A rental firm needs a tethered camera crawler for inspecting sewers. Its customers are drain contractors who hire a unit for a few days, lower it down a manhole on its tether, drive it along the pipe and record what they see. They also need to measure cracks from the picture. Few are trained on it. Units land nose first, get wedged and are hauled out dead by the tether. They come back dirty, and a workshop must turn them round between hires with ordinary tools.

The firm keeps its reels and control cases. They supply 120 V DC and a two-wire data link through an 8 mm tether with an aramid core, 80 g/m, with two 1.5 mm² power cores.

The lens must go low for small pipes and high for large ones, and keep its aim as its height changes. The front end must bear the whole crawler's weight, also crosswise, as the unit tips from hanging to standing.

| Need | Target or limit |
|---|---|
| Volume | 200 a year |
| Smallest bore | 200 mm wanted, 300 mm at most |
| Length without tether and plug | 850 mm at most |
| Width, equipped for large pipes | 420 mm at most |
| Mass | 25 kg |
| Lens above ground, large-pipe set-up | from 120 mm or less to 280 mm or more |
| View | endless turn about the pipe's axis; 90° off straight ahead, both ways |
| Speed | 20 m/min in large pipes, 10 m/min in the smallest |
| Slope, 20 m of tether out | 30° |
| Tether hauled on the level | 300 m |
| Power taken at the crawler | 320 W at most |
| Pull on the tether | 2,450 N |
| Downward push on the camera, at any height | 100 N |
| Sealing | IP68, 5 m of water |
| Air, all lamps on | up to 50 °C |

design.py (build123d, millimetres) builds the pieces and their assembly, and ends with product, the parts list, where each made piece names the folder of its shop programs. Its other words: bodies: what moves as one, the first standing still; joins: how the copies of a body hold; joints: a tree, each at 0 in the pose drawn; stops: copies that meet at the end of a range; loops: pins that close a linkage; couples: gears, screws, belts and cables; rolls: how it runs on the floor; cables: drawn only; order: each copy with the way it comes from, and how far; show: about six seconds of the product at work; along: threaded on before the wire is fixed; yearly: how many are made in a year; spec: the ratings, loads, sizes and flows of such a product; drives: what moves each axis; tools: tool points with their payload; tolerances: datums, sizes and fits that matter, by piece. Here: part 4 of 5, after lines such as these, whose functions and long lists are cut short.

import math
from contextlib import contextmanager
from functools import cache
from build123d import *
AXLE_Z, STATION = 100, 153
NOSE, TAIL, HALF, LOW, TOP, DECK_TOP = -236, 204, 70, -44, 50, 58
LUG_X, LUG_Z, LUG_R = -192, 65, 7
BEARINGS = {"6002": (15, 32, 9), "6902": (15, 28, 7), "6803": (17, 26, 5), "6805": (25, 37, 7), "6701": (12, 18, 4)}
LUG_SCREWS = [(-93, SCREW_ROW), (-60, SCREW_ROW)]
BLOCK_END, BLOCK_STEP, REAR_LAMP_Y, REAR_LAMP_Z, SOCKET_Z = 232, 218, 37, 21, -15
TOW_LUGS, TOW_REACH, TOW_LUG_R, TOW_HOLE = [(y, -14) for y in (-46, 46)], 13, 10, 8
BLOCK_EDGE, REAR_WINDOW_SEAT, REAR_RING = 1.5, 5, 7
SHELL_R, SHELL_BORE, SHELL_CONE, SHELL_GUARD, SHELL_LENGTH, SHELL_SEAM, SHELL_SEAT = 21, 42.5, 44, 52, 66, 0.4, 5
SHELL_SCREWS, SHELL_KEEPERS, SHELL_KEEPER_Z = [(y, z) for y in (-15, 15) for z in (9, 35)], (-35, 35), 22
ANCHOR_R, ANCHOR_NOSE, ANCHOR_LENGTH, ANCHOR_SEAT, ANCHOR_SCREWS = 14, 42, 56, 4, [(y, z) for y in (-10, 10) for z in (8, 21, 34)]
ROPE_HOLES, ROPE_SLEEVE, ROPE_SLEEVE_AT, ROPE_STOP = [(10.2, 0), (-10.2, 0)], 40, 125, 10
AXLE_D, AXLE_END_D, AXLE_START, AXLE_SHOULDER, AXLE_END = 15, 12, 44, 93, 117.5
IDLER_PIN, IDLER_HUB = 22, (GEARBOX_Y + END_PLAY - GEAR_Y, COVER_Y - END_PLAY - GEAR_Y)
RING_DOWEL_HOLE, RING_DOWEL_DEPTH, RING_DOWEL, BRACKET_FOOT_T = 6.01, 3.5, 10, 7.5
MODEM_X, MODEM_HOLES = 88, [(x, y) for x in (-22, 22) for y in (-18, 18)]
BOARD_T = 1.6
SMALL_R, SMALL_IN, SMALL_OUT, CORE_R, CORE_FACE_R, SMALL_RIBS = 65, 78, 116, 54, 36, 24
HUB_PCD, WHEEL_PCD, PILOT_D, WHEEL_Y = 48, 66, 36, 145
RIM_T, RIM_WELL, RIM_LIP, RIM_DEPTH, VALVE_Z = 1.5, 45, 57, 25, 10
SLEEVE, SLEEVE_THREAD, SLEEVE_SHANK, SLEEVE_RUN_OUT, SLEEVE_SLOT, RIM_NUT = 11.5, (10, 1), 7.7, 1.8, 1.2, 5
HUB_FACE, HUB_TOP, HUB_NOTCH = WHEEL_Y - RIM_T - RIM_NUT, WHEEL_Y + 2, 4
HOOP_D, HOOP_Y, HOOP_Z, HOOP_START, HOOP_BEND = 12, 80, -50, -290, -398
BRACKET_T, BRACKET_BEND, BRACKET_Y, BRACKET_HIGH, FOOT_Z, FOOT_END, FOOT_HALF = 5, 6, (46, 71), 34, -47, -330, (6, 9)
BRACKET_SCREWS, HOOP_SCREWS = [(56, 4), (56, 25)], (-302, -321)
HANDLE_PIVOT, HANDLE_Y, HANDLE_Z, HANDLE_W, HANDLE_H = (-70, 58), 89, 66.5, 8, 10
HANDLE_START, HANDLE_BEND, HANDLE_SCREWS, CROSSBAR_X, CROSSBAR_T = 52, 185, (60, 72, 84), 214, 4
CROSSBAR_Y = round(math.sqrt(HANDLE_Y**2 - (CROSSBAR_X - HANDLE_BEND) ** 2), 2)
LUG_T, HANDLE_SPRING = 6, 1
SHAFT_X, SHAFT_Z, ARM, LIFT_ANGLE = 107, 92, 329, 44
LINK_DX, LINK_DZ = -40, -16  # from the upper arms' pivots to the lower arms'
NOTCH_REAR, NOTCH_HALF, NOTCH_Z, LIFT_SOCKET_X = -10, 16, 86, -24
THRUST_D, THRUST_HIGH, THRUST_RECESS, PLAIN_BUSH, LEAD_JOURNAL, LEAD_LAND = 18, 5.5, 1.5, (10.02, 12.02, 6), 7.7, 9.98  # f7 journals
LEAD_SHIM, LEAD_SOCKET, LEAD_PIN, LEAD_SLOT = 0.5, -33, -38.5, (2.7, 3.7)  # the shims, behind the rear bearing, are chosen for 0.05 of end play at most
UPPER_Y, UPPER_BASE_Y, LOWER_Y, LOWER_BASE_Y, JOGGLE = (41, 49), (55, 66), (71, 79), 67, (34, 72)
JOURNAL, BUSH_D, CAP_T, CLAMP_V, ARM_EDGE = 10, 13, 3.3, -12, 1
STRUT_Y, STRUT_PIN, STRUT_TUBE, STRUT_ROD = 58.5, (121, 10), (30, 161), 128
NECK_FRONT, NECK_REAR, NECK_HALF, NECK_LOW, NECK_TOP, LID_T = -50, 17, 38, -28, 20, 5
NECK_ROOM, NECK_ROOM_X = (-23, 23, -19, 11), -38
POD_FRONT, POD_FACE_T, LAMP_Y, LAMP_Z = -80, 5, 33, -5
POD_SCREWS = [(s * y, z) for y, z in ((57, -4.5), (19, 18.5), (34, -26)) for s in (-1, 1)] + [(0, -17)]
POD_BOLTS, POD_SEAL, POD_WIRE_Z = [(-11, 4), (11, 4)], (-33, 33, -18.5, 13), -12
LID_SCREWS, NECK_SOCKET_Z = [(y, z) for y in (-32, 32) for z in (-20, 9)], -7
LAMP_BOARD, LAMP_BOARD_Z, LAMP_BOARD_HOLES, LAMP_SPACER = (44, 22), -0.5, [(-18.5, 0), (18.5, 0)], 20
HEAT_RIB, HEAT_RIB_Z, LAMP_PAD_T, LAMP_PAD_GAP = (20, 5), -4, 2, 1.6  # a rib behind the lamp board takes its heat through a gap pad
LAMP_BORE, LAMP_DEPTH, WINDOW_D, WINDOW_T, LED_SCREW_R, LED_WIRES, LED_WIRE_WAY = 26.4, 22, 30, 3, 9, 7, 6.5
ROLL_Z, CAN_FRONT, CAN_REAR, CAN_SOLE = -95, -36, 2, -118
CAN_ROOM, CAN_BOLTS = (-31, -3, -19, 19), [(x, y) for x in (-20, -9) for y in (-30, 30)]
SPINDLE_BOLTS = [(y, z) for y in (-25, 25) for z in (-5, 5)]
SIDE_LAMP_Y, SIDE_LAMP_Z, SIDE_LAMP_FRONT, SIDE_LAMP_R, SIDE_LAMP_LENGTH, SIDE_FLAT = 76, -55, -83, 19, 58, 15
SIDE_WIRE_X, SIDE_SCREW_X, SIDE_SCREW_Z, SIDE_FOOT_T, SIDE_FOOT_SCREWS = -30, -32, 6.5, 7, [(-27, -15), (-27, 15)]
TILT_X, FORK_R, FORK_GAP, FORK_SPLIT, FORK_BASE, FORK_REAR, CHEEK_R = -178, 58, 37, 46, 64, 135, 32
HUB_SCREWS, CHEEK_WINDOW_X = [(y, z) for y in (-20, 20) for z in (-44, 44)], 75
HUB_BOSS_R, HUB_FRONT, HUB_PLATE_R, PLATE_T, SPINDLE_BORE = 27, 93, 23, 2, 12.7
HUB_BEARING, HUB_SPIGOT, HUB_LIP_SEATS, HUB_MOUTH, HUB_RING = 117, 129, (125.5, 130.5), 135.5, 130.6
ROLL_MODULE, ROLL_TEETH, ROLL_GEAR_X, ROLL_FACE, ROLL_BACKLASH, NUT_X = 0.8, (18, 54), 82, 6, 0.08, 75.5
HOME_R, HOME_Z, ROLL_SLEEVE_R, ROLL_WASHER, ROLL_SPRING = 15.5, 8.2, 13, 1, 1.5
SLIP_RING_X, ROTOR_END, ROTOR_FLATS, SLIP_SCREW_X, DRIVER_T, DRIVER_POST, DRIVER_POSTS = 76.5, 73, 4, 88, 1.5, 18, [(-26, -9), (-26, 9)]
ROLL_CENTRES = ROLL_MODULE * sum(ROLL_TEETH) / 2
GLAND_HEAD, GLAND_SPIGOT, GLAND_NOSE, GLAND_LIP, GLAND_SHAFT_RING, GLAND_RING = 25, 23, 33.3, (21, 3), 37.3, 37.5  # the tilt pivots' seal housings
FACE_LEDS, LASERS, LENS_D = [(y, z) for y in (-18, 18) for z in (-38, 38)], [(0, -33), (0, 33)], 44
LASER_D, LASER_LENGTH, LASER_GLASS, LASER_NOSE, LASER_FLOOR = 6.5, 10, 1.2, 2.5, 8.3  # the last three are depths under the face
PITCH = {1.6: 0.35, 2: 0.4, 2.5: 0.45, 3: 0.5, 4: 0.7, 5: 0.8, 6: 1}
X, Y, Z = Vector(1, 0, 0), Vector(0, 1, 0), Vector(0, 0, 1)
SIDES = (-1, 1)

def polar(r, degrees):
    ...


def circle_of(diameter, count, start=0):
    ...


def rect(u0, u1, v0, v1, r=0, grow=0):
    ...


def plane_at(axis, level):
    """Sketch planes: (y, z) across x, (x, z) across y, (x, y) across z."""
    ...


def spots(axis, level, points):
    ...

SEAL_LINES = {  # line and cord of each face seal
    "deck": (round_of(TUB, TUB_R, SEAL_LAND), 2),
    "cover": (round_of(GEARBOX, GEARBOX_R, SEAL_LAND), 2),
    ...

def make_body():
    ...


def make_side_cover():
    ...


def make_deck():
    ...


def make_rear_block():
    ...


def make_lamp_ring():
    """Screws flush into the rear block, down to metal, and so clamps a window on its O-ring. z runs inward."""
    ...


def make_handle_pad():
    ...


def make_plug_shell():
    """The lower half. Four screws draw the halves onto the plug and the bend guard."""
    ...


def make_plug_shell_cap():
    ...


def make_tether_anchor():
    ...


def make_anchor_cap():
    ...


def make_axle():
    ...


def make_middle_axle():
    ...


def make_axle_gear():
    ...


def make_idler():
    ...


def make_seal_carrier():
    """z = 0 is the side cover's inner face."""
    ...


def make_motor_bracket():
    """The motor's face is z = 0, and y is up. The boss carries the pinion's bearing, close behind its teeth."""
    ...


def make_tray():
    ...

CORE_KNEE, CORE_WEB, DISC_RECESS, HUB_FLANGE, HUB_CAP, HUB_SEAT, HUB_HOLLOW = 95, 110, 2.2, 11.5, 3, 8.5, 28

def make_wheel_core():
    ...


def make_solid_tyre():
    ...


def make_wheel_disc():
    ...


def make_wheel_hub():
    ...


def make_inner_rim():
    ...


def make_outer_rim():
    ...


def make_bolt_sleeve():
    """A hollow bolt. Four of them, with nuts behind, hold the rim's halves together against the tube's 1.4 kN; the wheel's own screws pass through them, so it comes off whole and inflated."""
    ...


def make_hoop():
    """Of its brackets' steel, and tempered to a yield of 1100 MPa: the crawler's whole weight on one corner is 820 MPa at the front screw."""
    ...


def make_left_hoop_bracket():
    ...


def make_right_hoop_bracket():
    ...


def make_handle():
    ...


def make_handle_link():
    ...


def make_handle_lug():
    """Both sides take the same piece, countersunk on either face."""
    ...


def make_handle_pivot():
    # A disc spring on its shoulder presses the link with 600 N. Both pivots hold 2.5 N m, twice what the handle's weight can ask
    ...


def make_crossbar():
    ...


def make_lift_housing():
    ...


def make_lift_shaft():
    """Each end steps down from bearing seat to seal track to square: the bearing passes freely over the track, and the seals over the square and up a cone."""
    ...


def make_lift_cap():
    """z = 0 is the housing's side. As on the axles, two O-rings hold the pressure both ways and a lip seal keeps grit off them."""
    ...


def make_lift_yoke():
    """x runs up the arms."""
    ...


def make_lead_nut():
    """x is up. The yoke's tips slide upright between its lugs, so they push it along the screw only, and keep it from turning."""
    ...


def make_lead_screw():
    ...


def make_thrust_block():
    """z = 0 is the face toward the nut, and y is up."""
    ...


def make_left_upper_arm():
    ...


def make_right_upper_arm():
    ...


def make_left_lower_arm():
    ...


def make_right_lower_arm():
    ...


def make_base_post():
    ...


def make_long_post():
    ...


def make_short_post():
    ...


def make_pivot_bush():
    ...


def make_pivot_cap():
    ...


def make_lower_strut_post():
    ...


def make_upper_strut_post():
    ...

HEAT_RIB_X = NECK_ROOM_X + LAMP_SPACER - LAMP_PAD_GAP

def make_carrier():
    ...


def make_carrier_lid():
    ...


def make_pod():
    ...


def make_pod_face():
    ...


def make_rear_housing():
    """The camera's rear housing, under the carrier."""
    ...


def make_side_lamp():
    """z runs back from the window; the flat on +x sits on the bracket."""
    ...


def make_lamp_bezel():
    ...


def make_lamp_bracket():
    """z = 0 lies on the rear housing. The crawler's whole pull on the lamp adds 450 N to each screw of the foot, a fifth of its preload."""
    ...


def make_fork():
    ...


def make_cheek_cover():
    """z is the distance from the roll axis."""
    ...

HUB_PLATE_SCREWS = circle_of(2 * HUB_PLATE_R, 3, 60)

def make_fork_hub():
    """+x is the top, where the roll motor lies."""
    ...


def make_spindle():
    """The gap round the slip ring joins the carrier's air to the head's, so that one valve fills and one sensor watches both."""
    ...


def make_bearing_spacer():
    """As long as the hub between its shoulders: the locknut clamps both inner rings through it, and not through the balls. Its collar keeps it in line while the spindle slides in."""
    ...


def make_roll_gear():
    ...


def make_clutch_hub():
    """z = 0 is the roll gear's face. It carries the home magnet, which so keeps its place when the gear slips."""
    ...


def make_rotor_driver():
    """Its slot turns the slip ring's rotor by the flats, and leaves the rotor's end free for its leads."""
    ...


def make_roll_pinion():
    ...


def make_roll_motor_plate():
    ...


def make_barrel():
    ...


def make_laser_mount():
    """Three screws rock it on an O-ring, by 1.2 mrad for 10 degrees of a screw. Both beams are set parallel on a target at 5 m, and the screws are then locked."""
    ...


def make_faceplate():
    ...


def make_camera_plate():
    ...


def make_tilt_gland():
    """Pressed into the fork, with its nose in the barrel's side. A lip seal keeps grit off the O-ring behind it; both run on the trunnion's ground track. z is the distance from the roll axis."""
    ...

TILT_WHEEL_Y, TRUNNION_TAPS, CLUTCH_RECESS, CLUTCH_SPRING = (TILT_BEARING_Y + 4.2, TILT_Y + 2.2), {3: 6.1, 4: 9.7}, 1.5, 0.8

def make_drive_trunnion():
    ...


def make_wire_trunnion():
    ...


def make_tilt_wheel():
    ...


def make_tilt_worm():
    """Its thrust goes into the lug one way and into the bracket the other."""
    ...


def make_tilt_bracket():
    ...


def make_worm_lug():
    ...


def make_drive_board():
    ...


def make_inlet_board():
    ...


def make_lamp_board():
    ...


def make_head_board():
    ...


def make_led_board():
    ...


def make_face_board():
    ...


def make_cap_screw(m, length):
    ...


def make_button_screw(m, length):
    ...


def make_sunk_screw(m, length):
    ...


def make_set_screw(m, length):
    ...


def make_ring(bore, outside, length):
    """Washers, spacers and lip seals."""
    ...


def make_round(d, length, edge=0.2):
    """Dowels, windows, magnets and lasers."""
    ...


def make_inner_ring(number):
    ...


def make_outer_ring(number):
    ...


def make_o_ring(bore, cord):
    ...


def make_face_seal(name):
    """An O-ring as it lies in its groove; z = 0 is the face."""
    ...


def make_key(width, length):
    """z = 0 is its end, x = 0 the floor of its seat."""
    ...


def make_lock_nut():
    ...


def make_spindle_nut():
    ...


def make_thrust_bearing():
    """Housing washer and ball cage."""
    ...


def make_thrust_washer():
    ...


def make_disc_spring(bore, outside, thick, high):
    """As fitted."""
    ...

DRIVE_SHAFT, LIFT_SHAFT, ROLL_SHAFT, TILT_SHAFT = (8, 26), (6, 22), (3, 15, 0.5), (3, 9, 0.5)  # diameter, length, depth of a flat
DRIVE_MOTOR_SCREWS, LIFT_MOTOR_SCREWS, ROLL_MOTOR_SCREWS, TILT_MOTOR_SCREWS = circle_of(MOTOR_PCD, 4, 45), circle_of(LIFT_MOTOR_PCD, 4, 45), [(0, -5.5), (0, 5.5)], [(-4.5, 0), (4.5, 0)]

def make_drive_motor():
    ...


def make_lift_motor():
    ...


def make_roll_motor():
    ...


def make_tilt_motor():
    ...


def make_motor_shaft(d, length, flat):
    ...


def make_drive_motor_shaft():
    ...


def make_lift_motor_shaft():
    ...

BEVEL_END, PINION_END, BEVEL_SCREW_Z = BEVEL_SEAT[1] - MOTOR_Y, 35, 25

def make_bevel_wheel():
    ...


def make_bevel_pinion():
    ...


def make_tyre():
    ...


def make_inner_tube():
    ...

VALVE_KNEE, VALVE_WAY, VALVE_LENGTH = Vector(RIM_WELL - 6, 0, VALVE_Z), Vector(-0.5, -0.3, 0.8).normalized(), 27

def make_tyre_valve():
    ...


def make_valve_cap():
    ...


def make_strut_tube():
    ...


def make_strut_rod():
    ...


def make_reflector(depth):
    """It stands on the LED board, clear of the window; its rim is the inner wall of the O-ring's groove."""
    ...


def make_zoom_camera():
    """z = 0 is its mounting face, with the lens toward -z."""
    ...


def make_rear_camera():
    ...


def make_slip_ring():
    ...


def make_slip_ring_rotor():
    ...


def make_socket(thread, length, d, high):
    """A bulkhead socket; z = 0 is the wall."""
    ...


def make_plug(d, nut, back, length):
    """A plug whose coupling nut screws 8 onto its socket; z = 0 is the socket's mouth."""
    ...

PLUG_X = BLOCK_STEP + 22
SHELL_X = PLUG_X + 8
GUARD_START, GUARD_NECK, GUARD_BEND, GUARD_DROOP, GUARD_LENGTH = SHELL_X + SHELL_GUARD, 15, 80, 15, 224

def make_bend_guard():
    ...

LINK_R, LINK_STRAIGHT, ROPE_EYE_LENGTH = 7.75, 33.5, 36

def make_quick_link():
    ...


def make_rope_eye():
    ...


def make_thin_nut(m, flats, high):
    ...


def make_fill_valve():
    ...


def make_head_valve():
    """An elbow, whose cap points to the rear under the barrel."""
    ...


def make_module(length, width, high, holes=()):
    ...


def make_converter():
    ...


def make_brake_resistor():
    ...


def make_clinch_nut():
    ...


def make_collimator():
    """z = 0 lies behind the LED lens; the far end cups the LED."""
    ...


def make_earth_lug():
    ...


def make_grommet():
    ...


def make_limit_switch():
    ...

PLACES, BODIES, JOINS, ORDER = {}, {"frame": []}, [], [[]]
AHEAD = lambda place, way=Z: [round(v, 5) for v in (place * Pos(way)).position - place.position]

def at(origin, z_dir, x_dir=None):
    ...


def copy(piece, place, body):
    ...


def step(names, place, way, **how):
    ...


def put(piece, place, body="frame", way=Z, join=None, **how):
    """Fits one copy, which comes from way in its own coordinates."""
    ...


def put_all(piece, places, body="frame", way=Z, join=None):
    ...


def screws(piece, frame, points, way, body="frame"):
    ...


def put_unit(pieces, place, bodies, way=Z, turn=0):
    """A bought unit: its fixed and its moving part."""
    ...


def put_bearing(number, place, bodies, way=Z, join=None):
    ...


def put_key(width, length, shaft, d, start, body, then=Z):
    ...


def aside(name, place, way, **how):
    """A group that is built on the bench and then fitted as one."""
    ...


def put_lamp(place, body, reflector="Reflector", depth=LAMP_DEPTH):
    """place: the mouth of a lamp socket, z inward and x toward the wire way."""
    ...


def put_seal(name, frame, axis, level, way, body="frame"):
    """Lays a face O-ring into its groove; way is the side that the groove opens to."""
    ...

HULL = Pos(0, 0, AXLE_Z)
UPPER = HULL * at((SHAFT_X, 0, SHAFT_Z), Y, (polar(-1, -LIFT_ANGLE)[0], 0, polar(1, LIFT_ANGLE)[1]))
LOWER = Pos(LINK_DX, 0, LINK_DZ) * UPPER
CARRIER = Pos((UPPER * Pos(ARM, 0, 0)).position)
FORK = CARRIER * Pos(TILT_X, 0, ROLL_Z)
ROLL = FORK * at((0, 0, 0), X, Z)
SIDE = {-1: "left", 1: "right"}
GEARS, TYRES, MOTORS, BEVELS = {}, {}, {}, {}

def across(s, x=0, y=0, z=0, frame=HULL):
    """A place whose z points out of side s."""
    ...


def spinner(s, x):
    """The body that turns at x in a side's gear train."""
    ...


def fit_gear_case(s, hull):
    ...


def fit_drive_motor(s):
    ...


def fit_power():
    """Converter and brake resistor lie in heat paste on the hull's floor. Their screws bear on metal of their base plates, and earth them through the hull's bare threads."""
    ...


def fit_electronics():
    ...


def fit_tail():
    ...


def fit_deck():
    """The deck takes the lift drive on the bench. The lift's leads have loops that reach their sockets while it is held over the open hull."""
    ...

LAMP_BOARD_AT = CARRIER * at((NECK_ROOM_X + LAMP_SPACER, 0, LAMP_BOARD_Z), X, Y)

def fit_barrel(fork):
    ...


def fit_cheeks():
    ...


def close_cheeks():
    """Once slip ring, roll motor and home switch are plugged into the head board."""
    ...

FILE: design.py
def fit_roll_drive():
    turn, gear = 180 / ROLL_TEETH[0], ROLL * Pos(0, 0, ROLL_GEAR_X)
    with aside("roll drive", ROLL, Z):
        hub = put("Fork hub", ROLL, "fork")
        put_bearing("6805", ROLL * Pos(0, 0, HUB_BEARING), ("fork", "carrier"), Z, ("press", hub))
        put("Bearing spacer", ROLL, "carrier", -Z)
        put_bearing("6805", ROLL * Pos(0, 0, HUB_FRONT), ("fork", "carrier"), -Z, ("press", hub))
        for x in HUB_LIP_SEATS:  # back to back: one holds the fill gas in, the other the water out
            put("Lip seal 28x38", ROLL * Pos(0, 0, x), "fork", join=("press", hub))
        put("O-ring 76.5x1.5", ROLL * Pos(0, 0, HUB_RING + 1), "fork", -Z)
        put("Spindle", ROLL, "carrier")
        put_unit(["Slip ring", "Slip ring rotor"], ROLL * Pos(0, 0, SLIP_RING_X), ("carrier", "fork"), -Z)
        screws("Set screw M3x3", ROLL, [(-9.25, 0, SLIP_SCREW_X)], -X, "carrier")
        put_key(3, 8, ROLL, 20, ROLL_GEAR_X + 1.5, "carrier", -Z)
        with aside("roll motor", ROLL, -Z):
            plate = put("Roll motor plate", ROLL * Pos(0, 0, HUB_FRONT - PLATE_T), "fork")
            put_all("Long standoff", [ROLL * at(p, -Z) for p in spots("z", HUB_FRONT, DRIVER_POSTS)], "fork", -Z, ("press", plate))
            motor = ROLL * Pos(ROLL_CENTRES, 0, HUB_FRONT) * Rot(180, 0, 0)
            MOTORS["roll"] = put_unit(["Roll motor", "Roll motor shaft"], motor, ("fork", "roll pinion"), -Z, -turn)
            screws("Cap screw M2x5", motor, spots("z", PLATE_T, ROLL_MOTOR_SCREWS), Z, "fork")
            pinion = gear * Pos(ROLL_CENTRES, 0, 0) * Rot(0, 0, turn)
            GEARS["roll pinion"] = put("Roll pinion", pinion, "roll pinion", -Z)
            screws("Set screw M3x4", pinion, [(ROLL_SHAFT[0] / 2 - ROLL_SHAFT[2] + 4, 0, -2.4)], X, "roll pinion")
            put("Home switch", ROLL * Pos(0, HOME_R + 3.5, HUB_FRONT - PLATE_T - 2), "fork", -Z, ("glue", plate))
        screws("Cap screw M2.5x8", ROLL, spots("z", HUB_FRONT - PLATE_T, HUB_PLATE_SCREWS), -Z, "fork")
        with aside("clutch hub", ROLL, -Z):
            sleeve = put("Clutch hub", gear, "carrier")
            put("Home magnet", gear * at((0, HOME_R - 2.1, HOME_Z), Y), "carrier", join=("glue", sleeve))
        GEARS["carrier"] = put("Roll gear", gear, "carrier", -Z)
        put("Wave spring", gear * Pos(0, 0, ROLL_WASHER), "carrier", -Z)
        put("Clutch washer", gear, "carrier", -Z)
        put("Spindle nut", gear * Pos(0, 0, -6), "carrier", -Z)
        driver = ROLL * Pos(0, 0, HUB_FRONT - DRIVER_POST - DRIVER_T)
        put("Rotor driver", driver, "fork", -Z)
        screws("Cap screw M3x6", driver, spots("z", 0, DRIVER_POSTS), -Z, "fork")
    screws("Countersunk screw M4x12", FORK, spots("x", FORK_REAR + 5, HUB_SCREWS), X, "fork")


def fit_side_lamp(s):
    place, bracket = CARRIER * at((SIDE_LAMP_FRONT, s * SIDE_LAMP_Y, SIDE_LAMP_Z), X, -s * Y), across(s, 0, NECK_HALF, SIDE_LAMP_Z, CARRIER)
    with aside(f"{SIDE[s]} side lamp", bracket, Z):
        put("Side lamp", place, "carrier")
        put_lamp(place, "carrier")
        put("Lamp bezel", place, "carrier", -Z)
        high = SIDE_LAMP_Y - SIDE_FLAT - NECK_HALF
        with aside(f"{SIDE[s]} lamp bracket", bracket, -Z):
            put("Lamp bracket", bracket, "carrier")
            for z, way in ((-1, -Z), (high + 1, Z)):
                put("O-ring 5x1.5", bracket * Pos(SIDE_WIRE_X, 0, z), "carrier", way)
        screws("Cap screw M3x16", bracket, [(SIDE_SCREW_X, k * SIDE_SCREW_Z, high - 10) for k in SIDES], -Z, "carrier")
    screws("Cap screw M4x16", bracket, spots("z", SIDE_FOOT_T, SIDE_FOOT_SCREWS), Z, "carrier")


def fit_carrier():
    body = "carrier"
    put("Carrier", CARRIER, body)
    put_seal("pod", CARRIER, "x", NECK_FRONT, -X, body)
    with aside("lamp pod", CARRIER, -X):
        put("Pod", CARRIER, body)
        for s in SIDES:
            put_lamp(CARRIER * at((POD_FRONT, s * LAMP_Y, LAMP_Z), X, -s * Y), body)
        put("Pod face", CARRIER, body, -X)
        screws("Cap screw M2.5x8", CARRIER, spots("x", POD_FRONT - POD_FACE_T + 2.8, POD_SCREWS), -X, body)
    screws("Cap screw M4x16", CARRIER, spots("x", NECK_ROOM_X - 4, POD_BOLTS), X, body)
    put("Lamp gap pad", CARRIER * at((HEAT_RIB_X, 0, HEAT_RIB_Z), X, Y), body, join=("glue", "Carrier-1"))
    put_all("Spacer M2.5x20", [LAMP_BOARD_AT * Pos(x, y, -LAMP_SPACER) for x, y in LAMP_BOARD_HOLES], body)
    put("Lamp board", LAMP_BOARD_AT, body)
    screws("Cap screw M2.5x30", LAMP_BOARD_AT, spots("z", BOARD_T, LAMP_BOARD_HOLES), Z, body)
    with aside("rear housing", CARRIER, -Z):
        put("Rear housing", CARRIER, body)
        put_seal("can", CARRIER, "z", NECK_LOW, Z, body)
        put_seal("spindle", CARRIER * Pos(0, 0, ROLL_Z), "x", CAN_FRONT, -X, body)
    screws("Cap screw M4x50", CARRIER, spots("z", NECK_TOP - 5, CAN_BOLTS), Z, body)
    for s in SIDES:
        fit_side_lamp(s)
    with aside("camera head", FORK, -X):
        fit_barrel(put("Fork", FORK, "fork"))
        fit_cheeks()
        fit_roll_drive()
        close_cheeks()
    screws("Cap screw M4x35", CARRIER, [(CAN_REAR - 8.5, y, ROLL_Z + z) for y, z in SPINDLE_BOLTS], X, body)
    put_seal("lid", CARRIER, "x", NECK_REAR, X, body)
    with aside("carrier lid", CARRIER, X):  # last, when lamps, head and its own socket are plugged into the lamp board
        put("Carrier lid", CARRIER, body)
        put("Lift socket", CARRIER * at((NECK_REAR + LID_T, 0, NECK_SOCKET_Z), X), body)
    screws("Countersunk screw M3x10", CARRIER, spots("x", NECK_REAR + LID_T, LID_SCREWS), X, body)
    for s in SIDES:
        put("Short post", across(s, frame=CARRIER), body)
        put("Long post", across(s, LINK_DX, 0, LINK_DZ, CARRIER), body)


def outward(s, frame, u=0, v=0, y=0):
    """A place on an arm whose z points out of side s."""
    return frame * at((u, v, s * y), s * Z, X)


def put_cap(place, screw, body):
    put("Pivot cap", place, body)
    put(screw, place * Pos(0, 0, CAP_T), body)


def fit_upper_arm(s):
    body = "upper arms"
    with aside(f"{SIDE[s]} upper arm", UPPER, s * Z):
        arm = put(f"{SIDE[s].title()} upper arm", UPPER, body)
        put("Pivot bush", outward(s, UPPER, ARM, 0, UPPER_Y[0]), body, -Z, ("press", arm))
        screws("Cap screw M5x25", UPPER, [(-12, CLAMP_V, s * sum(UPPER_BASE_Y) / 2)], -X, body)
    put_cap(outward(s, UPPER, y=UPPER_BASE_Y[1]), "Countersunk screw M5x12", body)
    JOINS.append([arm, "Lift shaft-1", "clamp"])


STRUT_FOOT = (HULL * Pos(LUG_X, 0, LUG_Z)).position


def strut_head(lift):
    return (UPPER * Rot(0, 0, lift) * Pos(*STRUT_PIN, 0)).position


def fit_lift_side(s):
    body = f"{SIDE[s]} lower arm"
    put_cap(across(s, 0, UPPER_Y[1] + 0.2, frame=CARRIER), "Countersunk screw M5x25", "carrier")
    foot, head = STRUT_FOOT + s * STRUT_Y * Y, strut_head(0) + s * STRUT_Y * Y
    put("Lower strut post", across(s, LUG_X, 0, LUG_Z))
    put("Upper strut post", outward(s, UPPER, *STRUT_PIN), "upper arms")
    tube, rod = (at(a, b - a, Y.cross(b - a)) for a, b in ((foot, head), (head, foot)))
    step([copy("Gas strut", tube, f"{SIDE[s]} strut"), copy("Gas strut rod", rod, f"{SIDE[s]} strut rod")], HULL, s * Y)
    put("Button screw M5x30", across(s, LUG_X, STRUT_Y + 3.2, LUG_Z))
    put_cap(outward(s, UPPER, *STRUT_PIN, STRUT_Y + 3.2), "Countersunk screw M5x25", "upper arms")
    put("Base post", outward(s, LOWER))
    with aside(body, LOWER, s * Z):
        arm = put(f"{SIDE[s].title()} lower arm", LOWER, body)
        put_all("Pivot bush", [outward(s, LOWER, 0, 0, LOWER_BASE_Y), outward(s, LOWER, ARM, 0, LOWER_Y[0])], body, -Z, ("press", arm))
    for u, holder in ((0, "frame"), (ARM, "carrier")):
        put_cap(outward(s, LOWER, u, 0, LOWER_Y[1] + 0.2), "Countersunk screw M5x55", holder)


def fit_hoop_and_handle():
    for s in SIDES:
        put(f"{SIDE[s].title()} hoop bracket", HULL, way=-X)
        screws("Button screw M5x12", HULL, [(NOSE - BRACKET_T, s * y, z) for y, z in BRACKET_SCREWS], -X)
    put("Hoop", HULL, way=-Z)
    screws("Button screw M4x10", HULL, [(x, s * HOOP_Y, FOOT_Z + BRACKET_T) for x in HOOP_SCREWS for s in SIDES], Z)
    upright = lambda y: HULL * plane_at("y", y).location
    px, pz = HANDLE_PIVOT
    for s in SIDES:
        put("Handle lug", upright(s * (HALF + LUG_T / 2) + LUG_T / 2), way=-s * Z)
        screws("Countersunk screw M4x20", HULL, spots("y", s * (HALF + LUG_T), LUG_SCREWS), s * Y)
        outer = HANDLE_Y + HANDLE_W / 2
        put("Lock nut M6", across(s, px, HALF, pz) * Rot(180, 0, 0), way=None, path=[[0, 0, 20], [0, s * 80, 0]])
        put("Handle pivot", across(s, px, HALF + LUG_T, pz))
        put("Handle spring", across(s, px, outer - HANDLE_W, pz) * Rot(180, 0, 0), way=-Z)
        put("Handle link", upright(s * HANDLE_Y), "handle", -s * Z)
        put("Washer M6", across(s, px, outer, pz))
        put("Button screw M6x35", across(s, px, outer + 1.6, pz))
    with aside("handle", HULL, Z):
        put("Handle", HULL, "handle")
        put("Crossbar", HULL * Pos(CROSSBAR_X, 0, HANDLE_Z - CROSSBAR_T), "handle", -Z)
        screws("Cap screw M4x12", HULL, [(CROSSBAR_X, s * CROSSBAR_Y, HANDLE_Z - CROSSBAR_T) for s in SIDES], -Z, "handle")
    screws("Cap screw M4x16", HULL, [(x, s * HANDLE_Y, HANDLE_PIVOT[1]) for x in HANDLE_SCREWS for s in SIDES], -Z, "handle")


WHEEL_TURN = {(-1, -STATION): (0, 90), (-1, STATION): (144, 0), (1, -STATION): (72, 90), (1, STATION): (216, 180)}  # of hub and rim, as bolted on

def fit_wheel(s, x):
    body, place = spinner(s, x), across(s, x)
    put_key(4, 20, place, AXLE_END_D, AXLE_SHOULDER + 2, body)
    with aside(f"solid {body}", place, Z):
        put("Solid tyre", place, body, Z, ("glue", put("Wheel core", place, body)))
    put("Axle washer", place * Pos(0, 0, SMALL_OUT + 2), body)
    put("Lock washer M5", place * Pos(0, 0, SMALL_OUT + 5), body)
    put("Cap screw M5x12", place * Pos(0, 0, SMALL_OUT + 7.2), body)
    if not x:
        put("Wheel disc", place, body)
        screws("Cap screw M4x10", place, spots("z", SMALL_OUT + 4, circle_of(HUB_PCD, 5)), Z, body)
        return
    hub = place * Rot(0, 0, WHEEL_TURN[s, x][0])
    put("Wheel hub", hub, body)
    screws("Cap screw M4x20", hub, spots("z", HUB_FACE - HUB_SEAT, circle_of(HUB_PCD, 5)), Z, body)
    wheel = hub * Rot(0, 0, WHEEL_TURN[s, x][1]) * Pos(0, 0, WHEEL_Y)
    bolts = circle_of(WHEEL_PCD, 4, 45)
    with aside(f"pneumatic {body}", wheel, Z):
        put("Inner rim", wheel * Rot(180, 0, 0), body)
        TYRES[body], tube = put_unit(["Tyre", "Inner tube"], wheel, (body, body))
        put("Outer rim", wheel, body)
        put_all("Bolt sleeve", [wheel * Pos(p) for p in spots("z", RIM_T, bolts)], body)
        put_all("Rim nut", [wheel * at((u, v, -RIM_T), -Z, (-v, u, 0)) for u, v in bolts], body)
        valve = put("Tyre valve", wheel, body, None, ("press", tube), path=[AHEAD(wheel, -8 * X), AHEAD(wheel, 40 * Z)])  # sold vulcanised into the tube
        put("Valve cap", wheel * at(VALVE_KNEE + VALVE_WAY * VALVE_LENGTH, VALVE_WAY), body)
    screws("Cap screw M6x30", wheel, spots("z", RIM_T + SLEEVE, bolts), Z, body)


TETHER = HULL * at((0, 0, SOCKET_Z), X, Z)
GUARD = TETHER * Pos(0, 0, GUARD_START) * Rot(0, 0, 50)
ANCHOR = HULL * at((605, 150, ANCHOR_R - AXLE_Z), polar(1, 85), -Z)
ROPE_BIGHTS = [], [(HULL * Pos(585, 65, -50)).position]
TOW_LINKS = [HULL * Pos(BLOCK_STEP + TOW_REACH, y, z) * Rot(0, 11, 0) * Rot(180 * (y < 0), 0, 0) * Pos(-0.25, 0, 0) for y, z in TOW_LUGS]
ROPE_EYES = [link * Pos(2 * LINK_R + LINK_STRAIGHT - 3.7, 0, 0) * Rot(90, 0, 0) for link in TOW_LINKS]
LIFT_PLUGS = HULL * Pos(LIFT_SOCKET_X, 0, NOTCH_Z + 13), CARRIER * at((NECK_REAR + LID_T + 13, 0, NECK_SOCKET_Z), X)


def rope_way(eye, hole, bight):
    """A tow rope's corners from its eye to its stop. Both are swaged to one length in a jig; in a bend either bears the whole pull."""
    start, near = [(eye * Pos(ROPE_EYE_LENGTH + x, 0, 0)).position for x in (-4, 20)]
    far, end = [(ANCHOR * Pos(*hole, z)).position for z in (-8, ANCHOR_NOSE + ROPE_STOP - 1)]
    rest = [*bight, far, end]
    in_sleeve = [near + (rest[0] - near).normalized() * (ROPE_SLEEVE_AT + z) for z in (1, ROPE_SLEEVE - 1)]
    return [start, near, *in_sleeve, *rest]


ROPES = [rope_way(*rope) for rope in zip(ROPE_EYES, ROPE_HOLES, ROPE_BIGHTS)]


def fit_plugs():
    for place, body in zip(LIFT_PLUGS, ("frame", "carrier")):
        put("Lift plug", place, body)
    with aside("tether plug", TETHER, Z):
        place = TETHER * Pos(0, 0, SHELL_X)
        shell = put("Plug shell", place)
        put("Tether plug", TETHER * Pos(0, 0, PLUG_X), way=X)
        guard = put("Bend guard", GUARD, join=("clamp", shell))
        put("Plug shell cap", place, way=X, join=("clamp", guard))
        screws("Cap screw M3x12", place, spots("x", SHELL_SEAT, SHELL_SCREWS), X)
        for angle in SHELL_KEEPERS:
            screws("Set screw M4x6", place * Rot(0, 0, angle), [(17, 0, SHELL_KEEPER_Z)], X)
    for link, eye in zip(TOW_LINKS, ROPE_EYES):
        quick_link = put("Quick link", link, way=None, join=("linked", "Rear block-1"), in_place="opened")
        put("Rope eye", eye, way=None, join=("linked", quick_link), in_place="threaded")
    put_all("Rope sleeve", [at(near, ahead - near) * Pos(0, 0, ROPE_SLEEVE_AT) for _, near, ahead, *_ in ROPES])
    put("Tether anchor", ANCHOR, way=X)
    put("Anchor cap", ANCHOR, way=X)
    screws("Cap screw M3x12", ANCHOR, spots("x", ANCHOR_SEAT, ANCHOR_SCREWS), X)
    put_all("Rope stop", [ANCHOR * Pos(*p, ANCHOR_NOSE) for p in ROPE_HOLES])


hull = put("Body", HULL)
for side in SIDES:
    fit_gear_case(side, hull)
fit_power()
for side in SIDES:
    fit_drive_motor(side)
fit_electronics()
fit_tail()
fit_deck()
fit_upper_arm(1)
with aside("carrier and camera", CARRIER, -Y):
    fit_carrier()
fit_upper_arm(-1)
for side in SIDES:
    fit_lift_side(side)
fit_hoop_and_handle()
for station in (0, -STATION, STATION):
    for side in SIDES:
        fit_wheel(side, station)
fit_plugs()


def copies(piece, shape):
    return [place * shape for place in PLACES[piece]]


if __name__ == "__main__":
    assembly = Compound(children=[
        *copies("Body", make_body()),  # Body
        *copies("Bearing 6002 outer ring", make_outer_ring("6002")),  # Bearing 6002 outer ring
        *copies("Bearing 6002 inner ring", make_inner_ring("6002")),  # Bearing 6002 inner ring
        *copies("Idler pin", make_round(8, IDLER_PIN, 0.8)),  # Idler pin
        *copies("Dowel 5x12", make_round(5, 12, 0.7)),  # Dowel 5x12
        *copies("Axle", make_axle()),  # Axle
        *copies("Key 5x10", make_key(5, 10)),  # Key 5x10
        *copies("Axle gear", make_axle_gear()),  # Axle gear
        *copies("Middle axle", make_middle_axle()),  # Middle axle
        *copies("Idler", make_idler()),  # Idler
        *copies("Needle bearing", make_ring(8.03, 12, 10)),  # Needle bearing
        *copies("O-ring for cover", make_face_seal("cover")),  # O-ring for cover
        *copies("Side cover", make_side_cover()),  # Side cover
        *copies("Countersunk screw M4x12", make_sunk_screw(4, 12)),  # Countersunk screw M4x12
        *copies("Seal carrier", make_seal_carrier()),  # Seal carrier
        *copies("O-ring 15x2", make_o_ring(15, 2)),  # O-ring 15x2
        *copies("O-ring 41x2", make_o_ring(41, 2)),  # O-ring 41x2
        *copies("Lip seal 15x24", make_ring(14.8, 24, 5)),  # Lip seal 15x24
        *copies("Cap screw M4x16", make_cap_screw(4, 16)),  # Cap screw M4x16
        *copies("Key 4x14", make_key(4, 14)),  # Key 4x14
        *copies("Bevel wheel", make_bevel_wheel()),  # Bevel wheel
        *copies("Set screw M4x6", make_set_screw(4, 6)),  # Set screw M4x6
        *copies("Motor bracket", make_motor_bracket()),  # Motor bracket
        *copies("Bearing 6803 outer ring", make_outer_ring("6803")),  # Bearing 6803 outer ring
        *copies("Bearing 6803 inner ring", make_inner_ring("6803")),  # Bearing 6803 inner ring
        *copies("Bevel pinion", make_bevel_pinion()),  # Bevel pinion
        *copies("Drive motor", make_drive_motor()),  # Drive motor
        *copies("Drive motor shaft", make_drive_motor_shaft()),  # Drive motor shaft
        *copies("Key 3x12", make_key(3, 12)),  # Key 3x12
        *copies("Cap screw M3x10", make_cap_screw(3, 10)),  # Cap screw M3x10
        *copies("Ring dowel", make_ring(4.3, 6, RING_DOWEL)),  # Ring dowel
        *copies("Thick washer M4", make_ring(4.3, 9, 2)),  # Thick washer M4
        *copies("Toothed lock washer M4", make_ring(4.3, 8, 0.5)),  # Toothed lock washer M4
        *copies("Earth lug", make_earth_lug()),  # Earth lug
        *copies("Cap screw M4x8", make_cap_screw(4, 8)),  # Cap screw M4x8
        *copies("Clinch nut M4", make_clinch_nut()),  # Clinch nut M4
        *copies("Tray", make_tray()),  # Tray
        *copies("Standoff", make_ring(3, 4.2, 6)),  # Standoff
        *copies("Gap pad", make_module(56, 14, 4.5)),  # Gap pad
        *copies("Drive board", make_drive_board()),  # Drive board
        *copies("Cap screw M3x6", make_cap_screw(3, 6)),  # Cap screw M3x6
        *copies("Inlet board", make_inlet_board()),  # Inlet board
        *copies("DC converter", make_converter()),  # DC converter
        *copies("Toothed lock washer M3", make_ring(3.2, 6, 0.4)),  # Toothed lock washer M3
        *copies("Brake resistor", make_brake_resistor()),  # Brake resistor
        *copies("Modem", make_module(52, 44, 12, tuple(MODEM_HOLES))),  # Modem
        *copies("Desiccant pack", make_module(40, 40, 9)),  # Desiccant pack
        *copies("Cap screw M3x8", make_cap_screw(3, 8)),  # Cap screw M3x8
        *copies("O-ring for tail", make_face_seal("tail")),  # O-ring for tail
        *copies("Rear block", make_rear_block()),  # Rear block
        *copies("LED board", make_led_board()),  # LED board
        *copies("Cap screw M2x4", make_cap_screw(2, 4)),  # Cap screw M2x4
        *copies("Reflector", make_reflector(LAMP_DEPTH)),  # Reflector
        *copies("Short reflector", make_reflector(LAMP_DEPTH - REAR_RING)),  # Short reflector
        *copies("O-ring 27x1.5", make_o_ring(27, 1.5)),  # O-ring 27x1.5
        *copies("Lamp window", make_round(WINDOW_D, WINDOW_T)),  # Lamp window
        *copies("Lamp ring", make_lamp_ring()),  # Lamp ring
        *copies("Rear camera", make_rear_camera()),  # Rear camera
        *copies("Wide washer M3", make_ring(3.2, 9, 0.8)),  # Wide washer M3
        *copies("Rear window", make_round(24, WINDOW_T)),  # Rear window
        *copies("Tether socket", make_socket(20, 14, 24, 22)),  # Tether socket
        *copies("Cap screw M5x30", make_cap_screw(5, 30)),  # Cap screw M5x30
        *copies("Cap screw M5x20", make_cap_screw(5, 20)),  # Cap screw M5x20
        *copies("Handle pad", make_handle_pad()),  # Handle pad
        *copies("Cap screw M4x12", make_cap_screw(4, 12)),  # Cap screw M4x12
        *copies("O-ring for deck", make_face_seal("deck")),  # O-ring for deck
        *copies("Deck", make_deck()),  # Deck
        *copies("Cap screw M4x10", make_cap_screw(4, 10)),  # Cap screw M4x10
        *copies("Fill valve", make_fill_valve()),  # Fill valve
        *copies("O-ring for housing", make_face_seal("housing")),  # O-ring for housing
        *copies("Lift housing", make_lift_housing()),  # Lift housing
        *copies("Lift yoke", make_lift_yoke()),  # Lift yoke
        *copies("Magnet", make_round(4, 2)),  # Magnet
        *copies("Lift shaft", make_lift_shaft()),  # Lift shaft
        *copies("Key 5x36", make_key(5, 36)),  # Key 5x36
        *copies("Bearing 6902 outer ring", make_outer_ring("6902")),  # Bearing 6902 outer ring
        *copies("Bearing 6902 inner ring", make_inner_ring("6902")),  # Bearing 6902 inner ring
        *copies("Lift cap", make_lift_cap()),  # Lift cap
        *copies("O-ring 25.5x1.5", make_o_ring(25.5, 1.5)),  # O-ring 25.5x1.5
        *copies("Limit switch", make_limit_switch()),  # Limit switch
        *copies("Cap screw M2.5x8", make_cap_screw(2.5, 8)),  # Cap screw M2.5x8
        *copies("Thrust block", make_thrust_block()),  # Thrust block
        *copies("Plain bush", make_ring(*PLAIN_BUSH)),  # Plain bush
        *copies("Thrust bearing", make_thrust_bearing()),  # Thrust bearing
        *copies("Thrust washer", make_thrust_washer()),  # Thrust washer
        *copies("Lift motor", make_lift_motor()),  # Lift motor
        *copies("Lift motor shaft", make_lift_motor_shaft()),  # Lift motor shaft
        *copies("Cap screw M3x14", make_cap_screw(3, 14)),  # Cap screw M3x14
        *copies("Shim pack", make_ring(12, THRUST_D, LEAD_SHIM)),  # Shim pack
        *copies("Lead screw", make_lead_screw()),  # Lead screw
        *copies("Lead nut", make_lead_nut()),  # Lead nut
        *copies("Spring pin", make_ring(1.5, 2.5, 16)),  # Spring pin
        *copies("Cap screw M3x40", make_cap_screw(3, 40)),  # Cap screw M3x40
        *copies("Lift socket", make_socket(16, 7, 16, 13)),  # Lift socket
        *copies("Cap screw M4x50", make_cap_screw(4, 50)),  # Cap screw M4x50
        *copies("Right upper arm", make_right_upper_arm()),  # Right upper arm
        *copies("Cap screw M5x25", make_cap_screw(5, 25)),  # Cap screw M5x25
        *copies("Pivot bush", make_pivot_bush()),  # Pivot bush
        *copies("Cap screw M4x20", make_cap_screw(4, 20)),  # Cap screw M4x20
        *copies("Pivot cap", make_pivot_cap()),  # Pivot cap
        *copies("Countersunk screw M5x12", make_sunk_screw(5, 12)),  # Countersunk screw M5x12
        *copies("Carrier", make_carrier()),  # Carrier
        *copies("O-ring for pod", make_face_seal("pod")),  # O-ring for pod
        *copies("Pod", make_pod()),  # Pod
        *copies("Pod face", make_pod_face()),  # Pod face
        *copies("Lamp gap pad", make_module(*HEAT_RIB, LAMP_PAD_T)),  # Lamp gap pad
        *copies("Spacer M2.5x20", make_ring(2.7, 5, LAMP_SPACER)),  # Spacer M2.5x20
        *copies("Cap screw M2.5x30", make_cap_screw(2.5, 30)),  # Cap screw M2.5x30
        *copies("Lamp board", make_lamp_board()),  # Lamp board
        *copies("Cap screw M2.5x10", make_cap_screw(2.5, 10)),  # Cap screw M2.5x10
        *copies("O-ring for lid", make_face_seal("lid")),  # O-ring for lid
        *copies("Carrier lid", make_carrier_lid()),  # Carrier lid
        *copies("Countersunk screw M3x10", make_sunk_screw(3, 10)),  # Countersunk screw M3x10
        *copies("Rear housing", make_rear_housing()),  # Rear housing
        *copies("O-ring for can", make_face_seal("can")),  # O-ring for can
        *copies("O-ring for spindle", make_face_seal("spindle")),  # O-ring for spindle
        *copies("Side lamp", make_side_lamp()),  # Side lamp
        *copies("Lamp bezel", make_lamp_bezel()),  # Lamp bezel
        *copies("Lamp bracket", make_lamp_bracket()),  # Lamp bracket
        *copies("Cap screw M3x16", make_cap_screw(3, 16)),  # Cap screw M3x16
        *copies("Fork", make_fork()),  # Fork
        *copies("Barrel", make_barrel()),  # Barrel
        *copies("O-ring 5x1.5", make_o_ring(5, 1.5)),  # O-ring 5x1.5
        *copies("Drive trunnion", make_drive_trunnion()),  # Drive trunnion
        *copies("Tilt gland", make_tilt_gland()),  # Tilt gland
        *copies("O-ring 15x1.5", make_o_ring(15, 1.5)),  # O-ring 15x1.5
        *copies("O-ring 20.5x1.5", make_o_ring(20.5, 1.5)),  # O-ring 20.5x1.5
        *copies("Lip seal 15x21", make_ring(14.8, *GLAND_LIP)),  # Lip seal 15x21
        *copies("Bearing 6701 outer ring", make_outer_ring("6701")),  # Bearing 6701 outer ring
        *copies("Bearing 6701 inner ring", make_inner_ring("6701")),  # Bearing 6701 inner ring
        *copies("Wire trunnion", make_wire_trunnion()),  # Wire trunnion
        *copies("O-ring 10.5x1.5", make_o_ring(10.5, 1.5)),  # O-ring 10.5x1.5
        *copies("Tilt wheel", make_tilt_wheel()),  # Tilt wheel
        *copies("Clutch spring", make_disc_spring(6.2, 12.5, 0.7, CLUTCH_SPRING)),  # Clutch spring
        *copies("Angle magnet", make_ring(12.1, 17, 2)),  # Angle magnet
        *copies("Button screw M3x6", make_button_screw(3, 6)),  # Button screw M3x6
        *copies("Zoom camera", make_zoom_camera()),  # Zoom camera
        *copies("Camera plate", make_camera_plate()),  # Camera plate
        *copies("Grommet", make_grommet()),  # Grommet
        *copies("Cap screw M2x5", make_cap_screw(2, 5)),  # Cap screw M2x5
        *copies("Button screw M2.5x6", make_button_screw(2.5, 6)),  # Button screw M2.5x6
        *copies("O-ring for face", make_face_seal("face")),  # O-ring for face
        *copies("Faceplate", make_faceplate()),  # Faceplate
        *copies("Camera window", make_round(LENS_D, 3)),  # Camera window
        *copies("Collimator", make_collimator()),  # Collimator
        *copies("LED lens", make_round(13, 2)),  # LED lens
        *copies("Laser window", make_round(LASER_D, 1, 0.1)),  # Laser window
        *copies("O-ring 6.5x1.5", make_o_ring(6.5, 1.5)),  # O-ring 6.5x1.5
        *copies("Laser mount", make_laser_mount()),  # Laser mount
        *copies("Laser", make_round(LASER_D, LASER_LENGTH)),  # Laser
        *copies("Face board", make_face_board()),  # Face board
        *copies("Cap screw M2x6", make_cap_screw(2, 6)),  # Cap screw M2x6
        *copies("Head valve", make_head_valve()),  # Head valve
        *copies("Dowel 2.5x6", make_round(2.5, 6, 0.4)),  # Dowel 2.5x6
        *copies("Tilt bracket", make_tilt_bracket()),  # Tilt bracket
        *copies("Tilt motor", make_tilt_motor()),  # Tilt motor
        *copies("Tilt motor shaft", make_motor_shaft(*TILT_SHAFT)),  # Tilt motor shaft
        *copies("Cap screw M1.6x4", make_cap_screw(1.6, 4)),  # Cap screw M1.6x4
        *copies("Tilt worm", make_tilt_worm()),  # Tilt worm
        *copies("Set screw M2x2.5", make_set_screw(2, 2.5)),  # Set screw M2x2.5
        *copies("Worm lug", make_worm_lug()),  # Worm lug
        *copies("Spacer M2x1", make_ring(2.2, 4, 1)),  # Spacer M2x1
        *copies("Head board", make_head_board()),  # Head board
        *copies("O-ring for cheek", make_face_seal("cheek")),  # O-ring for cheek
        *copies("Cheek cover", make_cheek_cover()),  # Cheek cover
        *copies("Cap screw M2.5x12", make_cap_screw(2.5, 12)),  # Cap screw M2.5x12
        *copies("Fork hub", make_fork_hub()),  # Fork hub
        *copies("Bearing 6805 outer ring", make_outer_ring("6805")),  # Bearing 6805 outer ring
        *copies("Bearing 6805 inner ring", make_inner_ring("6805")),  # Bearing 6805 inner ring
        *copies("Bearing spacer", make_bearing_spacer()),  # Bearing spacer
        *copies("Lip seal 28x38", make_ring(27.8, 38, 5)),  # Lip seal 28x38
        *copies("O-ring 76.5x1.5", make_o_ring(76.5, 1.5)),  # O-ring 76.5x1.5
        *copies("Spindle", make_spindle()),  # Spindle
        *copies("Key 3x8", make_key(3, 8)),  # Key 3x8
        *copies("Roll motor plate", make_roll_motor_plate()),  # Roll motor plate
        *copies("Roll motor", make_roll_motor()),  # Roll motor
        *copies("Roll motor shaft", make_motor_shaft(*ROLL_SHAFT)),  # Roll motor shaft
        *copies("Roll pinion", make_roll_pinion()),  # Roll pinion
        *copies("Set screw M3x4", make_set_screw(3, 4)),  # Set screw M3x4
        *copies("Home switch", make_module(5, 4, 2)),  # Home switch
        *copies("Long standoff", make_ring(3, 4.2, DRIVER_POST)),  # Long standoff
        *copies("Clutch hub", make_clutch_hub()),  # Clutch hub
        *copies("Home magnet", make_round(3, 2)),  # Home magnet
        *copies("Roll gear", make_roll_gear()),  # Roll gear
        *copies("Wave spring", make_ring(26.5, 32, ROLL_SPRING)),  # Wave spring
        *copies("Clutch washer", make_ring(20.1, 32, ROLL_WASHER)),  # Clutch washer
        *copies("Rotor driver", make_rotor_driver()),  # Rotor driver
        *copies("Set screw M3x3", make_set_screw(3, 3)),  # Set screw M3x3
        *copies("Spindle nut", make_spindle_nut()),  # Spindle nut
        *copies("Slip ring", make_slip_ring()),  # Slip ring
        *copies("Slip ring rotor", make_slip_ring_rotor()),  # Slip ring rotor
        *copies("Cap screw M4x35", make_cap_screw(4, 35)),  # Cap screw M4x35
        *copies("Short post", make_short_post()),  # Short post
        *copies("Long post", make_long_post()),  # Long post
        *copies("Left upper arm", make_left_upper_arm()),  # Left upper arm
        *copies("Countersunk screw M5x25", make_sunk_screw(5, 25)),  # Countersunk screw M5x25
        *copies("Lower strut post", make_lower_strut_post()),  # Lower strut post
        *copies("Upper strut post", make_upper_strut_post()),  # Upper strut post
        *copies("Gas strut", make_strut_tube()),  # Gas strut
        *copies("Gas strut rod", make_strut_rod()),  # Gas strut rod
        *copies("Button screw M5x30", make_button_screw(5, 30)),  # Button screw M5x30
        *copies("Base post", make_base_post()),  # Base post
        *copies("Left lower arm", make_left_lower_arm()),  # Left lower arm
        *copies("Countersunk screw M5x55", make_sunk_screw(5, 55)),  # Countersunk screw M5x55
        *copies("Right lower arm", make_right_lower_arm()),  # Right lower arm
        *copies("Left hoop bracket", make_left_hoop_bracket()),  # Left hoop bracket
        *copies("Button screw M5x12", make_button_screw(5, 12)),  # Button screw M5x12
        *copies("Right hoop bracket", make_right_hoop_bracket()),  # Right hoop bracket
        *copies("Hoop", make_hoop()),  # Hoop
        *copies("Button screw M4x10", make_button_screw(4, 10)),  # Button screw M4x10
        *copies("Handle lug", make_handle_lug()),  # Handle lug
        *copies("Countersunk screw M4x20", make_sunk_screw(4, 20)),  # Countersunk screw M4x20
        *copies("Lock nut M6", make_lock_nut()),  # Lock nut M6
        *copies("Handle pivot", make_handle_pivot()),  # Handle pivot
        *copies("Handle spring", make_disc_spring(10.2, 20, 0.8, HANDLE_SPRING)),  # Handle spring
        *copies("Handle link", make_handle_link()),  # Handle link
        *copies("Washer M6", make_ring(6.4, 12, 1.6)),  # Washer M6
        *copies("Button screw M6x35", make_button_screw(6, 35)),  # Button screw M6x35
        *copies("Handle", make_handle()),  # Handle
        *copies("Crossbar", make_crossbar()),  # Crossbar
        *copies("Key 4x20", make_key(4, 20)),  # Key 4x20
        *copies("Wheel core", make_wheel_core()),  # Wheel core
        *copies("Solid tyre", make_solid_tyre()),  # Solid tyre
        *copies("Axle washer", make_ring(5.3, 20, 3)),  # Axle washer
        *copies("Lock washer M5", make_ring(5.4, 9, 2.2)),  # Lock washer M5
        *copies("Cap screw M5x12", make_cap_screw(5, 12)),  # Cap screw M5x12
        *copies("Wheel disc", make_wheel_disc()),  # Wheel disc
        *copies("Wheel hub", make_wheel_hub()),  # Wheel hub
        *copies("Inner rim", make_inner_rim()),  # Inner rim
        *copies("Tyre", make_tyre()),  # Tyre
        *copies("Inner tube", make_inner_tube()),  # Inner tube
        *copies("Outer rim", make_outer_rim()),  # Outer rim
        *copies("Tyre valve", make_tyre_valve()),  # Tyre valve
        *copies("Valve cap", make_valve_cap()),  # Valve cap
        *copies("Bolt sleeve", make_bolt_sleeve()),  # Bolt sleeve
        *copies("Rim nut", make_thin_nut(SLEEVE_THREAD[0], 16, RIM_NUT)),  # Rim nut
        *copies("Cap screw M6x30", make_cap_screw(6, 30)),  # Cap screw M6x30
        *copies("Lift plug", make_plug(16, 22, 16, 27)),  # Lift plug
        *copies("Tether plug", make_plug(24, 31, 22, 50)),  # Tether plug
        *copies("Plug shell", make_plug_shell()),  # Plug shell
        *copies("Plug shell cap", make_plug_shell_cap()),  # Plug shell cap
        *copies("Cap screw M3x12", make_cap_screw(3, 12)),  # Cap screw M3x12
        *copies("Bend guard", make_bend_guard()),  # Bend guard
        *copies("Quick link", make_quick_link()),  # Quick link
        *copies("Rope eye", make_rope_eye()),  # Rope eye
        *copies("Tether anchor", make_tether_anchor()),  # Tether anchor
        *copies("Anchor cap", make_anchor_cap()),  # Anchor cap
        *copies("Rope sleeve", make_ring(3, 7, ROPE_SLEEVE)),  # Rope sleeve
        *copies("Rope stop", make_ring(3, 6.5, ROPE_STOP)),  # Rope stop
    ])

# ==== The product

ALU, STEEL, SHEET = "aluminium 6061-T6", "stainless steel 316", "stainless steel 304"
SATIN, BRIGHT = "aluminium", "stainless steel"


def made(material, finish, *names):
    return {name: {"folder": name.lower().replace(" ", "_"), "material": material, "finish": finish} for name in names}


def bought(name, material, finish, grams=None, threads=None):
    return {"bought": name, "material": material, "finish": finish, **({"grams": grams} if grams else {}), **({"threads": threads} if threads else {})}


def thread(male, d, pitch, start, end):
    return {"male": male, "d": d, "pitch": pitch, "from": list(start), "to": list(end)}


def axial(male, d, pitch, start, end):
    return [thread(male, d, pitch, (0, 0, start), (0, 0, end))]


def taps(m, points, depth):
    return [thread(False, m, PITCH[m], (x, y, 0), (x, y, depth)) for x, y in points]


def unit(names, title, grams, threads=None, finish="steel"):
    return {names[0]: bought(title, "steel", finish, grams[0], threads), names[1]: bought(title, "steel", "steel", grams[1])}


def thin_bearing(number, grams):
    """Its one tight ring takes 8 to 11 um of its play, which in class C3 is 11 to 25 um or more."""
    bore, outside, width = BEARINGS[number]
    return unit([f"Bearing {number} outer ring", f"Bearing {number} inner ring"], f"ball bearing {number}-2RS C3, {bore} x {outside} x {width}", grams)


def cord_length(name):
    return round(rect(*SEAL_LINES[name][0]).outer_wire().length / math.pi - SEAL_LINES[name][1])


STANDARDS = {"Cap screw": "ISO4762", "Button screw": "ISO7380", "Countersunk screw": "ISO10642", "Set screw": "ISO4026"}
NITRILE = ("rubber NBR", "black rubber")
pieces = {
    **made(ALU, SATIN, "Body", "Deck", "Rear block", "Plug shell", "Plug shell cap", "Tether anchor", "Anchor cap", "Lamp ring", "Seal carrier", "Motor bracket", "Wheel core", "Wheel disc", "Wheel hub", "Lift housing", "Lift cap", "Thrust block", "Left upper arm", "Right upper arm", "Left lower arm",
           "Right lower arm", "Base post", "Carrier", "Carrier lid", "Pod", "Pod face", "Rear housing", "Side lamp", "Lamp bezel", "Lamp bracket", "Fork", "Cheek cover", "Fork hub", "Bearing spacer", "Barrel", "Faceplate", "Laser mount"),
    **made(ALU, "#2a2b30 anodised aluminium", "Side cover"),
    **made("aluminium 5052-H32", SATIN, "Tray", "Roll motor plate", "Rotor driver", "Camera plate"),
    **made("stainless steel 420", BRIGHT, "Axle", "Middle axle", "Lift shaft", "Spindle", "Drive trunnion", "Wire trunnion", "Hoop", "Left hoop bracket", "Right hoop bracket"),
    **made("stainless steel 303", BRIGHT, "Tilt worm", "Roll pinion", "Clutch hub"),
    **made(STEEL, BRIGHT, "Bolt sleeve", "Handle pivot", "Long post", "Short post", "Pivot cap", "Lower strut post", "Upper strut post", "Tilt gland"),
    **made(SHEET, BRIGHT, "Handle", "Handle link", "Handle lug", "Crossbar"),
    **made("case-hardening steel 16MnCr5", "blackened steel", "Axle gear", "Idler"),
    **made("alloy steel 42CrMo4", "steel", "Lead screw", "Lift yoke"),
    **made("phosphor bronze", "bronze", "Lead nut", "Tilt wheel"),
    **made("brass C360", "brass", "Roll gear", "Tilt bracket", "Worm lug"),
    **made("acetal (POM)", "black plastic", "Handle pad", "Pivot bush"),
    **made("rubber NR", "black rubber", "Solid tyre"),
    **made("steel DC01", "#f2500f paint", "Inner rim", "Outer rim"),

    **made("FR4", "green", "Drive board", "Inlet board", "Lamp board", "Head board", "LED board", "Face board"),
    **{name: {"bought": f"{STANDARDS[kind]} {name.split()[-1]}", "finish": BRIGHT} for name in PLACES if (kind := name.rpartition(" ")[0]) in STANDARDS},
    **{name: {"bought": "BEARING 6002"} for name in PLACES if name.startswith("Bearing 6002")},
    **thin_bearing("6902", (10, 6)),
    **thin_bearing("6803", (5, 3)),
    **thin_bearing("6805", (13, 8)),
    **thin_bearing("6701", (2, 1)),
    **{name: bought(f"ORING {name.split()[-1]}", *NITRILE) for name in PLACES if name.startswith("O-ring") and " for " not in name},
    **{f"O-ring for {name}": bought(f"O-ring {cord_length(name)} x {cord} NBR 70", *NITRILE) for name, (_, cord) in SEAL_LINES.items()},
    **{name: bought(f"parallel key DIN 6885 A {name.split()[1][0]}x{name.split()[1]}, A4", STEEL, BRIGHT) for name in PLACES if name.startswith("Key")},
    **{name: bought(f"nylon spacer {name.split()[1]}", "PA6", "white plastic") for name in PLACES if name.startswith("Spacer")},
    "Lip seal 15x24": bought("rotary shaft lip seal 15 x 24 x 5 NBR", *NITRILE, 3),
    "Lip seal 15x21": bought("rotary shaft lip seal 15 x 21 x 3 NBR", *NITRILE, 1),
    "Lip seal 28x38": bought("rotary shaft pressure lip seal 28 x 38 x 5 NBR, PTFE-faced lip, 3 bar", *NITRILE, 5),
    "Gap pad": bought("self-adhesive thermal gap pad 56 x 14 x 4.5, 3 W/mK", "silicone", "blue rubber", 10),
    **unit(["Thrust bearing", "Thrust washer"], "thrust ball bearing F10-18M, 10 x 18 x 5.5, 3.5 kN static", (4, 2)),
    "Plain bush": bought("PTFE-lined plain bush ISO 3547 10 x 12 x 6", "bronze", "bronze"),
    "Shim pack": bought("shim rings DIN 988 12 x 18, 0.2 to 0.8 in all", "steel", "steel"),
    "Needle bearing": bought("drawn cup needle bearing HK0810, 8 x 12 x 10", "steel", "steel", 3),
    "Spring pin": bought("spring pin ISO 8752 2.5 x 16", "steel", "blackened steel"),
    "Clutch spring": bought("disc spring DIN 2093 A, 12.5 x 6.2 x 0.7, 1.0 high when free", "spring steel", "blackened steel"),
    "Handle spring": bought("stainless disc spring DIN 2093 B, 20 x 10.2 x 0.8, 1.35 high when free", "stainless spring steel 301", BRIGHT),
    "Wave spring": bought("nested wave spring washer 26.5 x 32, 2.5 high when free, 300 N at 1.5", "spring steel", "blackened steel", 2),
    "Clutch washer": bought("hardened thrust washer 20 x 32 x 1", "steel", "steel"),
    "Grommet": bought("rubber grommet 2 x 4 x 1.5", *NITRILE),
    "Idler pin": bought("hardened and ground dowel pin ISO 8734 8 x 22, 60 HRC", "steel", "steel"),
    **{name: {"bought": f"ISO2338 {name.split()[1]}", "finish": BRIGHT} for name in PLACES if name.startswith("Dowel")},
    "Ring dowel": bought(f"ground hollow dowel 6 x 4.3 x {RING_DOWEL}", "steel", "steel"),
    "Thick washer M4": bought("hardened thick washer 4.3 x 9 x 2", "steel", "blackened steel"),
    "Long standoff": {"bought": f"STANDOFF M3x{DRIVER_POST}"},
    "Standoff": {"bought": "STANDOFF M3x6"},
    "Magnet": {"bought": "MAGNET 4x2"},
    "Home magnet": {"bought": "MAGNET 3x2"},
    "Angle magnet": bought("ring magnet 17 x 12 x 2, magnetised across its diameter", "steel", "nickel", 2),
    "Wide washer M3": bought("wide washer DIN 9021 M3, 3.2 x 9 x 0.8", SHEET, BRIGHT),
    "Lock washer M5": bought("wedge-lock washer pair 5.4 x 9 x 2.2, A4", STEEL, BRIGHT),
    "Rim nut": {"bought": "ISO4035 M10x1", "finish": BRIGHT},
    "Toothed lock washer M4": bought("toothed lock washer DIN 6798 A 4.3, A2", SHEET, BRIGHT),
    "Toothed lock washer M3": bought("toothed lock washer DIN 6798 A 3.2, A2", SHEET, BRIGHT),
    "Clinch nut M4": {"bought": "CLINCH M4"},
    "Earth lug": bought("crimp ring lug DIN 46234 4-2.5", "copper", "nickel"),
    "Washer M6": {"bought": "ISO7089 M6", "finish": BRIGHT},
    "Lock nut M6": {"bought": "ISO7040 M6", "finish": BRIGHT},
    "Axle washer": bought("thick washer 5.3 x 20 x 3, A2", SHEET, BRIGHT),
    "Spindle nut": bought("locknut KM4, M20 x 1", "steel", "steel", 19, axial(False, 20, 1, 0, 6)),
    **unit(["Drive motor", "Drive motor shaft"], "DC motor 42 mm, 24 V 60 W, with 81:1 gearhead (64 rpm, 6.6 N m), keyed shaft and encoder", (620, 15), taps(3, DRIVE_MOTOR_SCREWS, -6)),
    **unit(["Lift motor", "Lift motor shaft"], "DC motor 32 mm, 24 V 20 W, with 51:1 gearhead (83 rpm, 1.1 N m), cross-drilled shaft and encoder", (250, 5), taps(3, LIFT_MOTOR_SCREWS, -6)),
    **unit(["Roll motor", "Roll motor shaft"], "DC motor 16 mm, 12 V 2 W, with 360:1 gearhead (20 rpm, 0.3 N m, 0.6 briefly) and encoder", (30, 1), taps(2, ROLL_MOTOR_SCREWS, -4)),
    **unit(["Tilt motor", "Tilt motor shaft"], "DC motor N20, 12 V 2 W, with 210:1 gearhead (130 rpm, 0.05 N m) and encoder", (12, 1), taps(1.6, TILT_MOTOR_SCREWS, -3.2)),
    **unit(["Slip ring", "Slip ring rotor"], "capsule slip ring 12.5 mm, 12 ways, 2 A", (8, 1), finish="black plastic"),
    **unit(["Gas strut", "Gas strut rod"], "gas spring 15/6, 80 N, 80 mm stroke, stainless, with eyes", (85, 35), finish=BRIGHT),
    "Bevel wheel": bought("stock bevel gear, module 1.5, 32 teeth, hardened", "steel C45", "blackened steel", None, [thread(False, 4, 0.7, (0, s * 6, BEVEL_SCREW_Z), (0, s * 13, BEVEL_SCREW_Z)) for s in SIDES]),
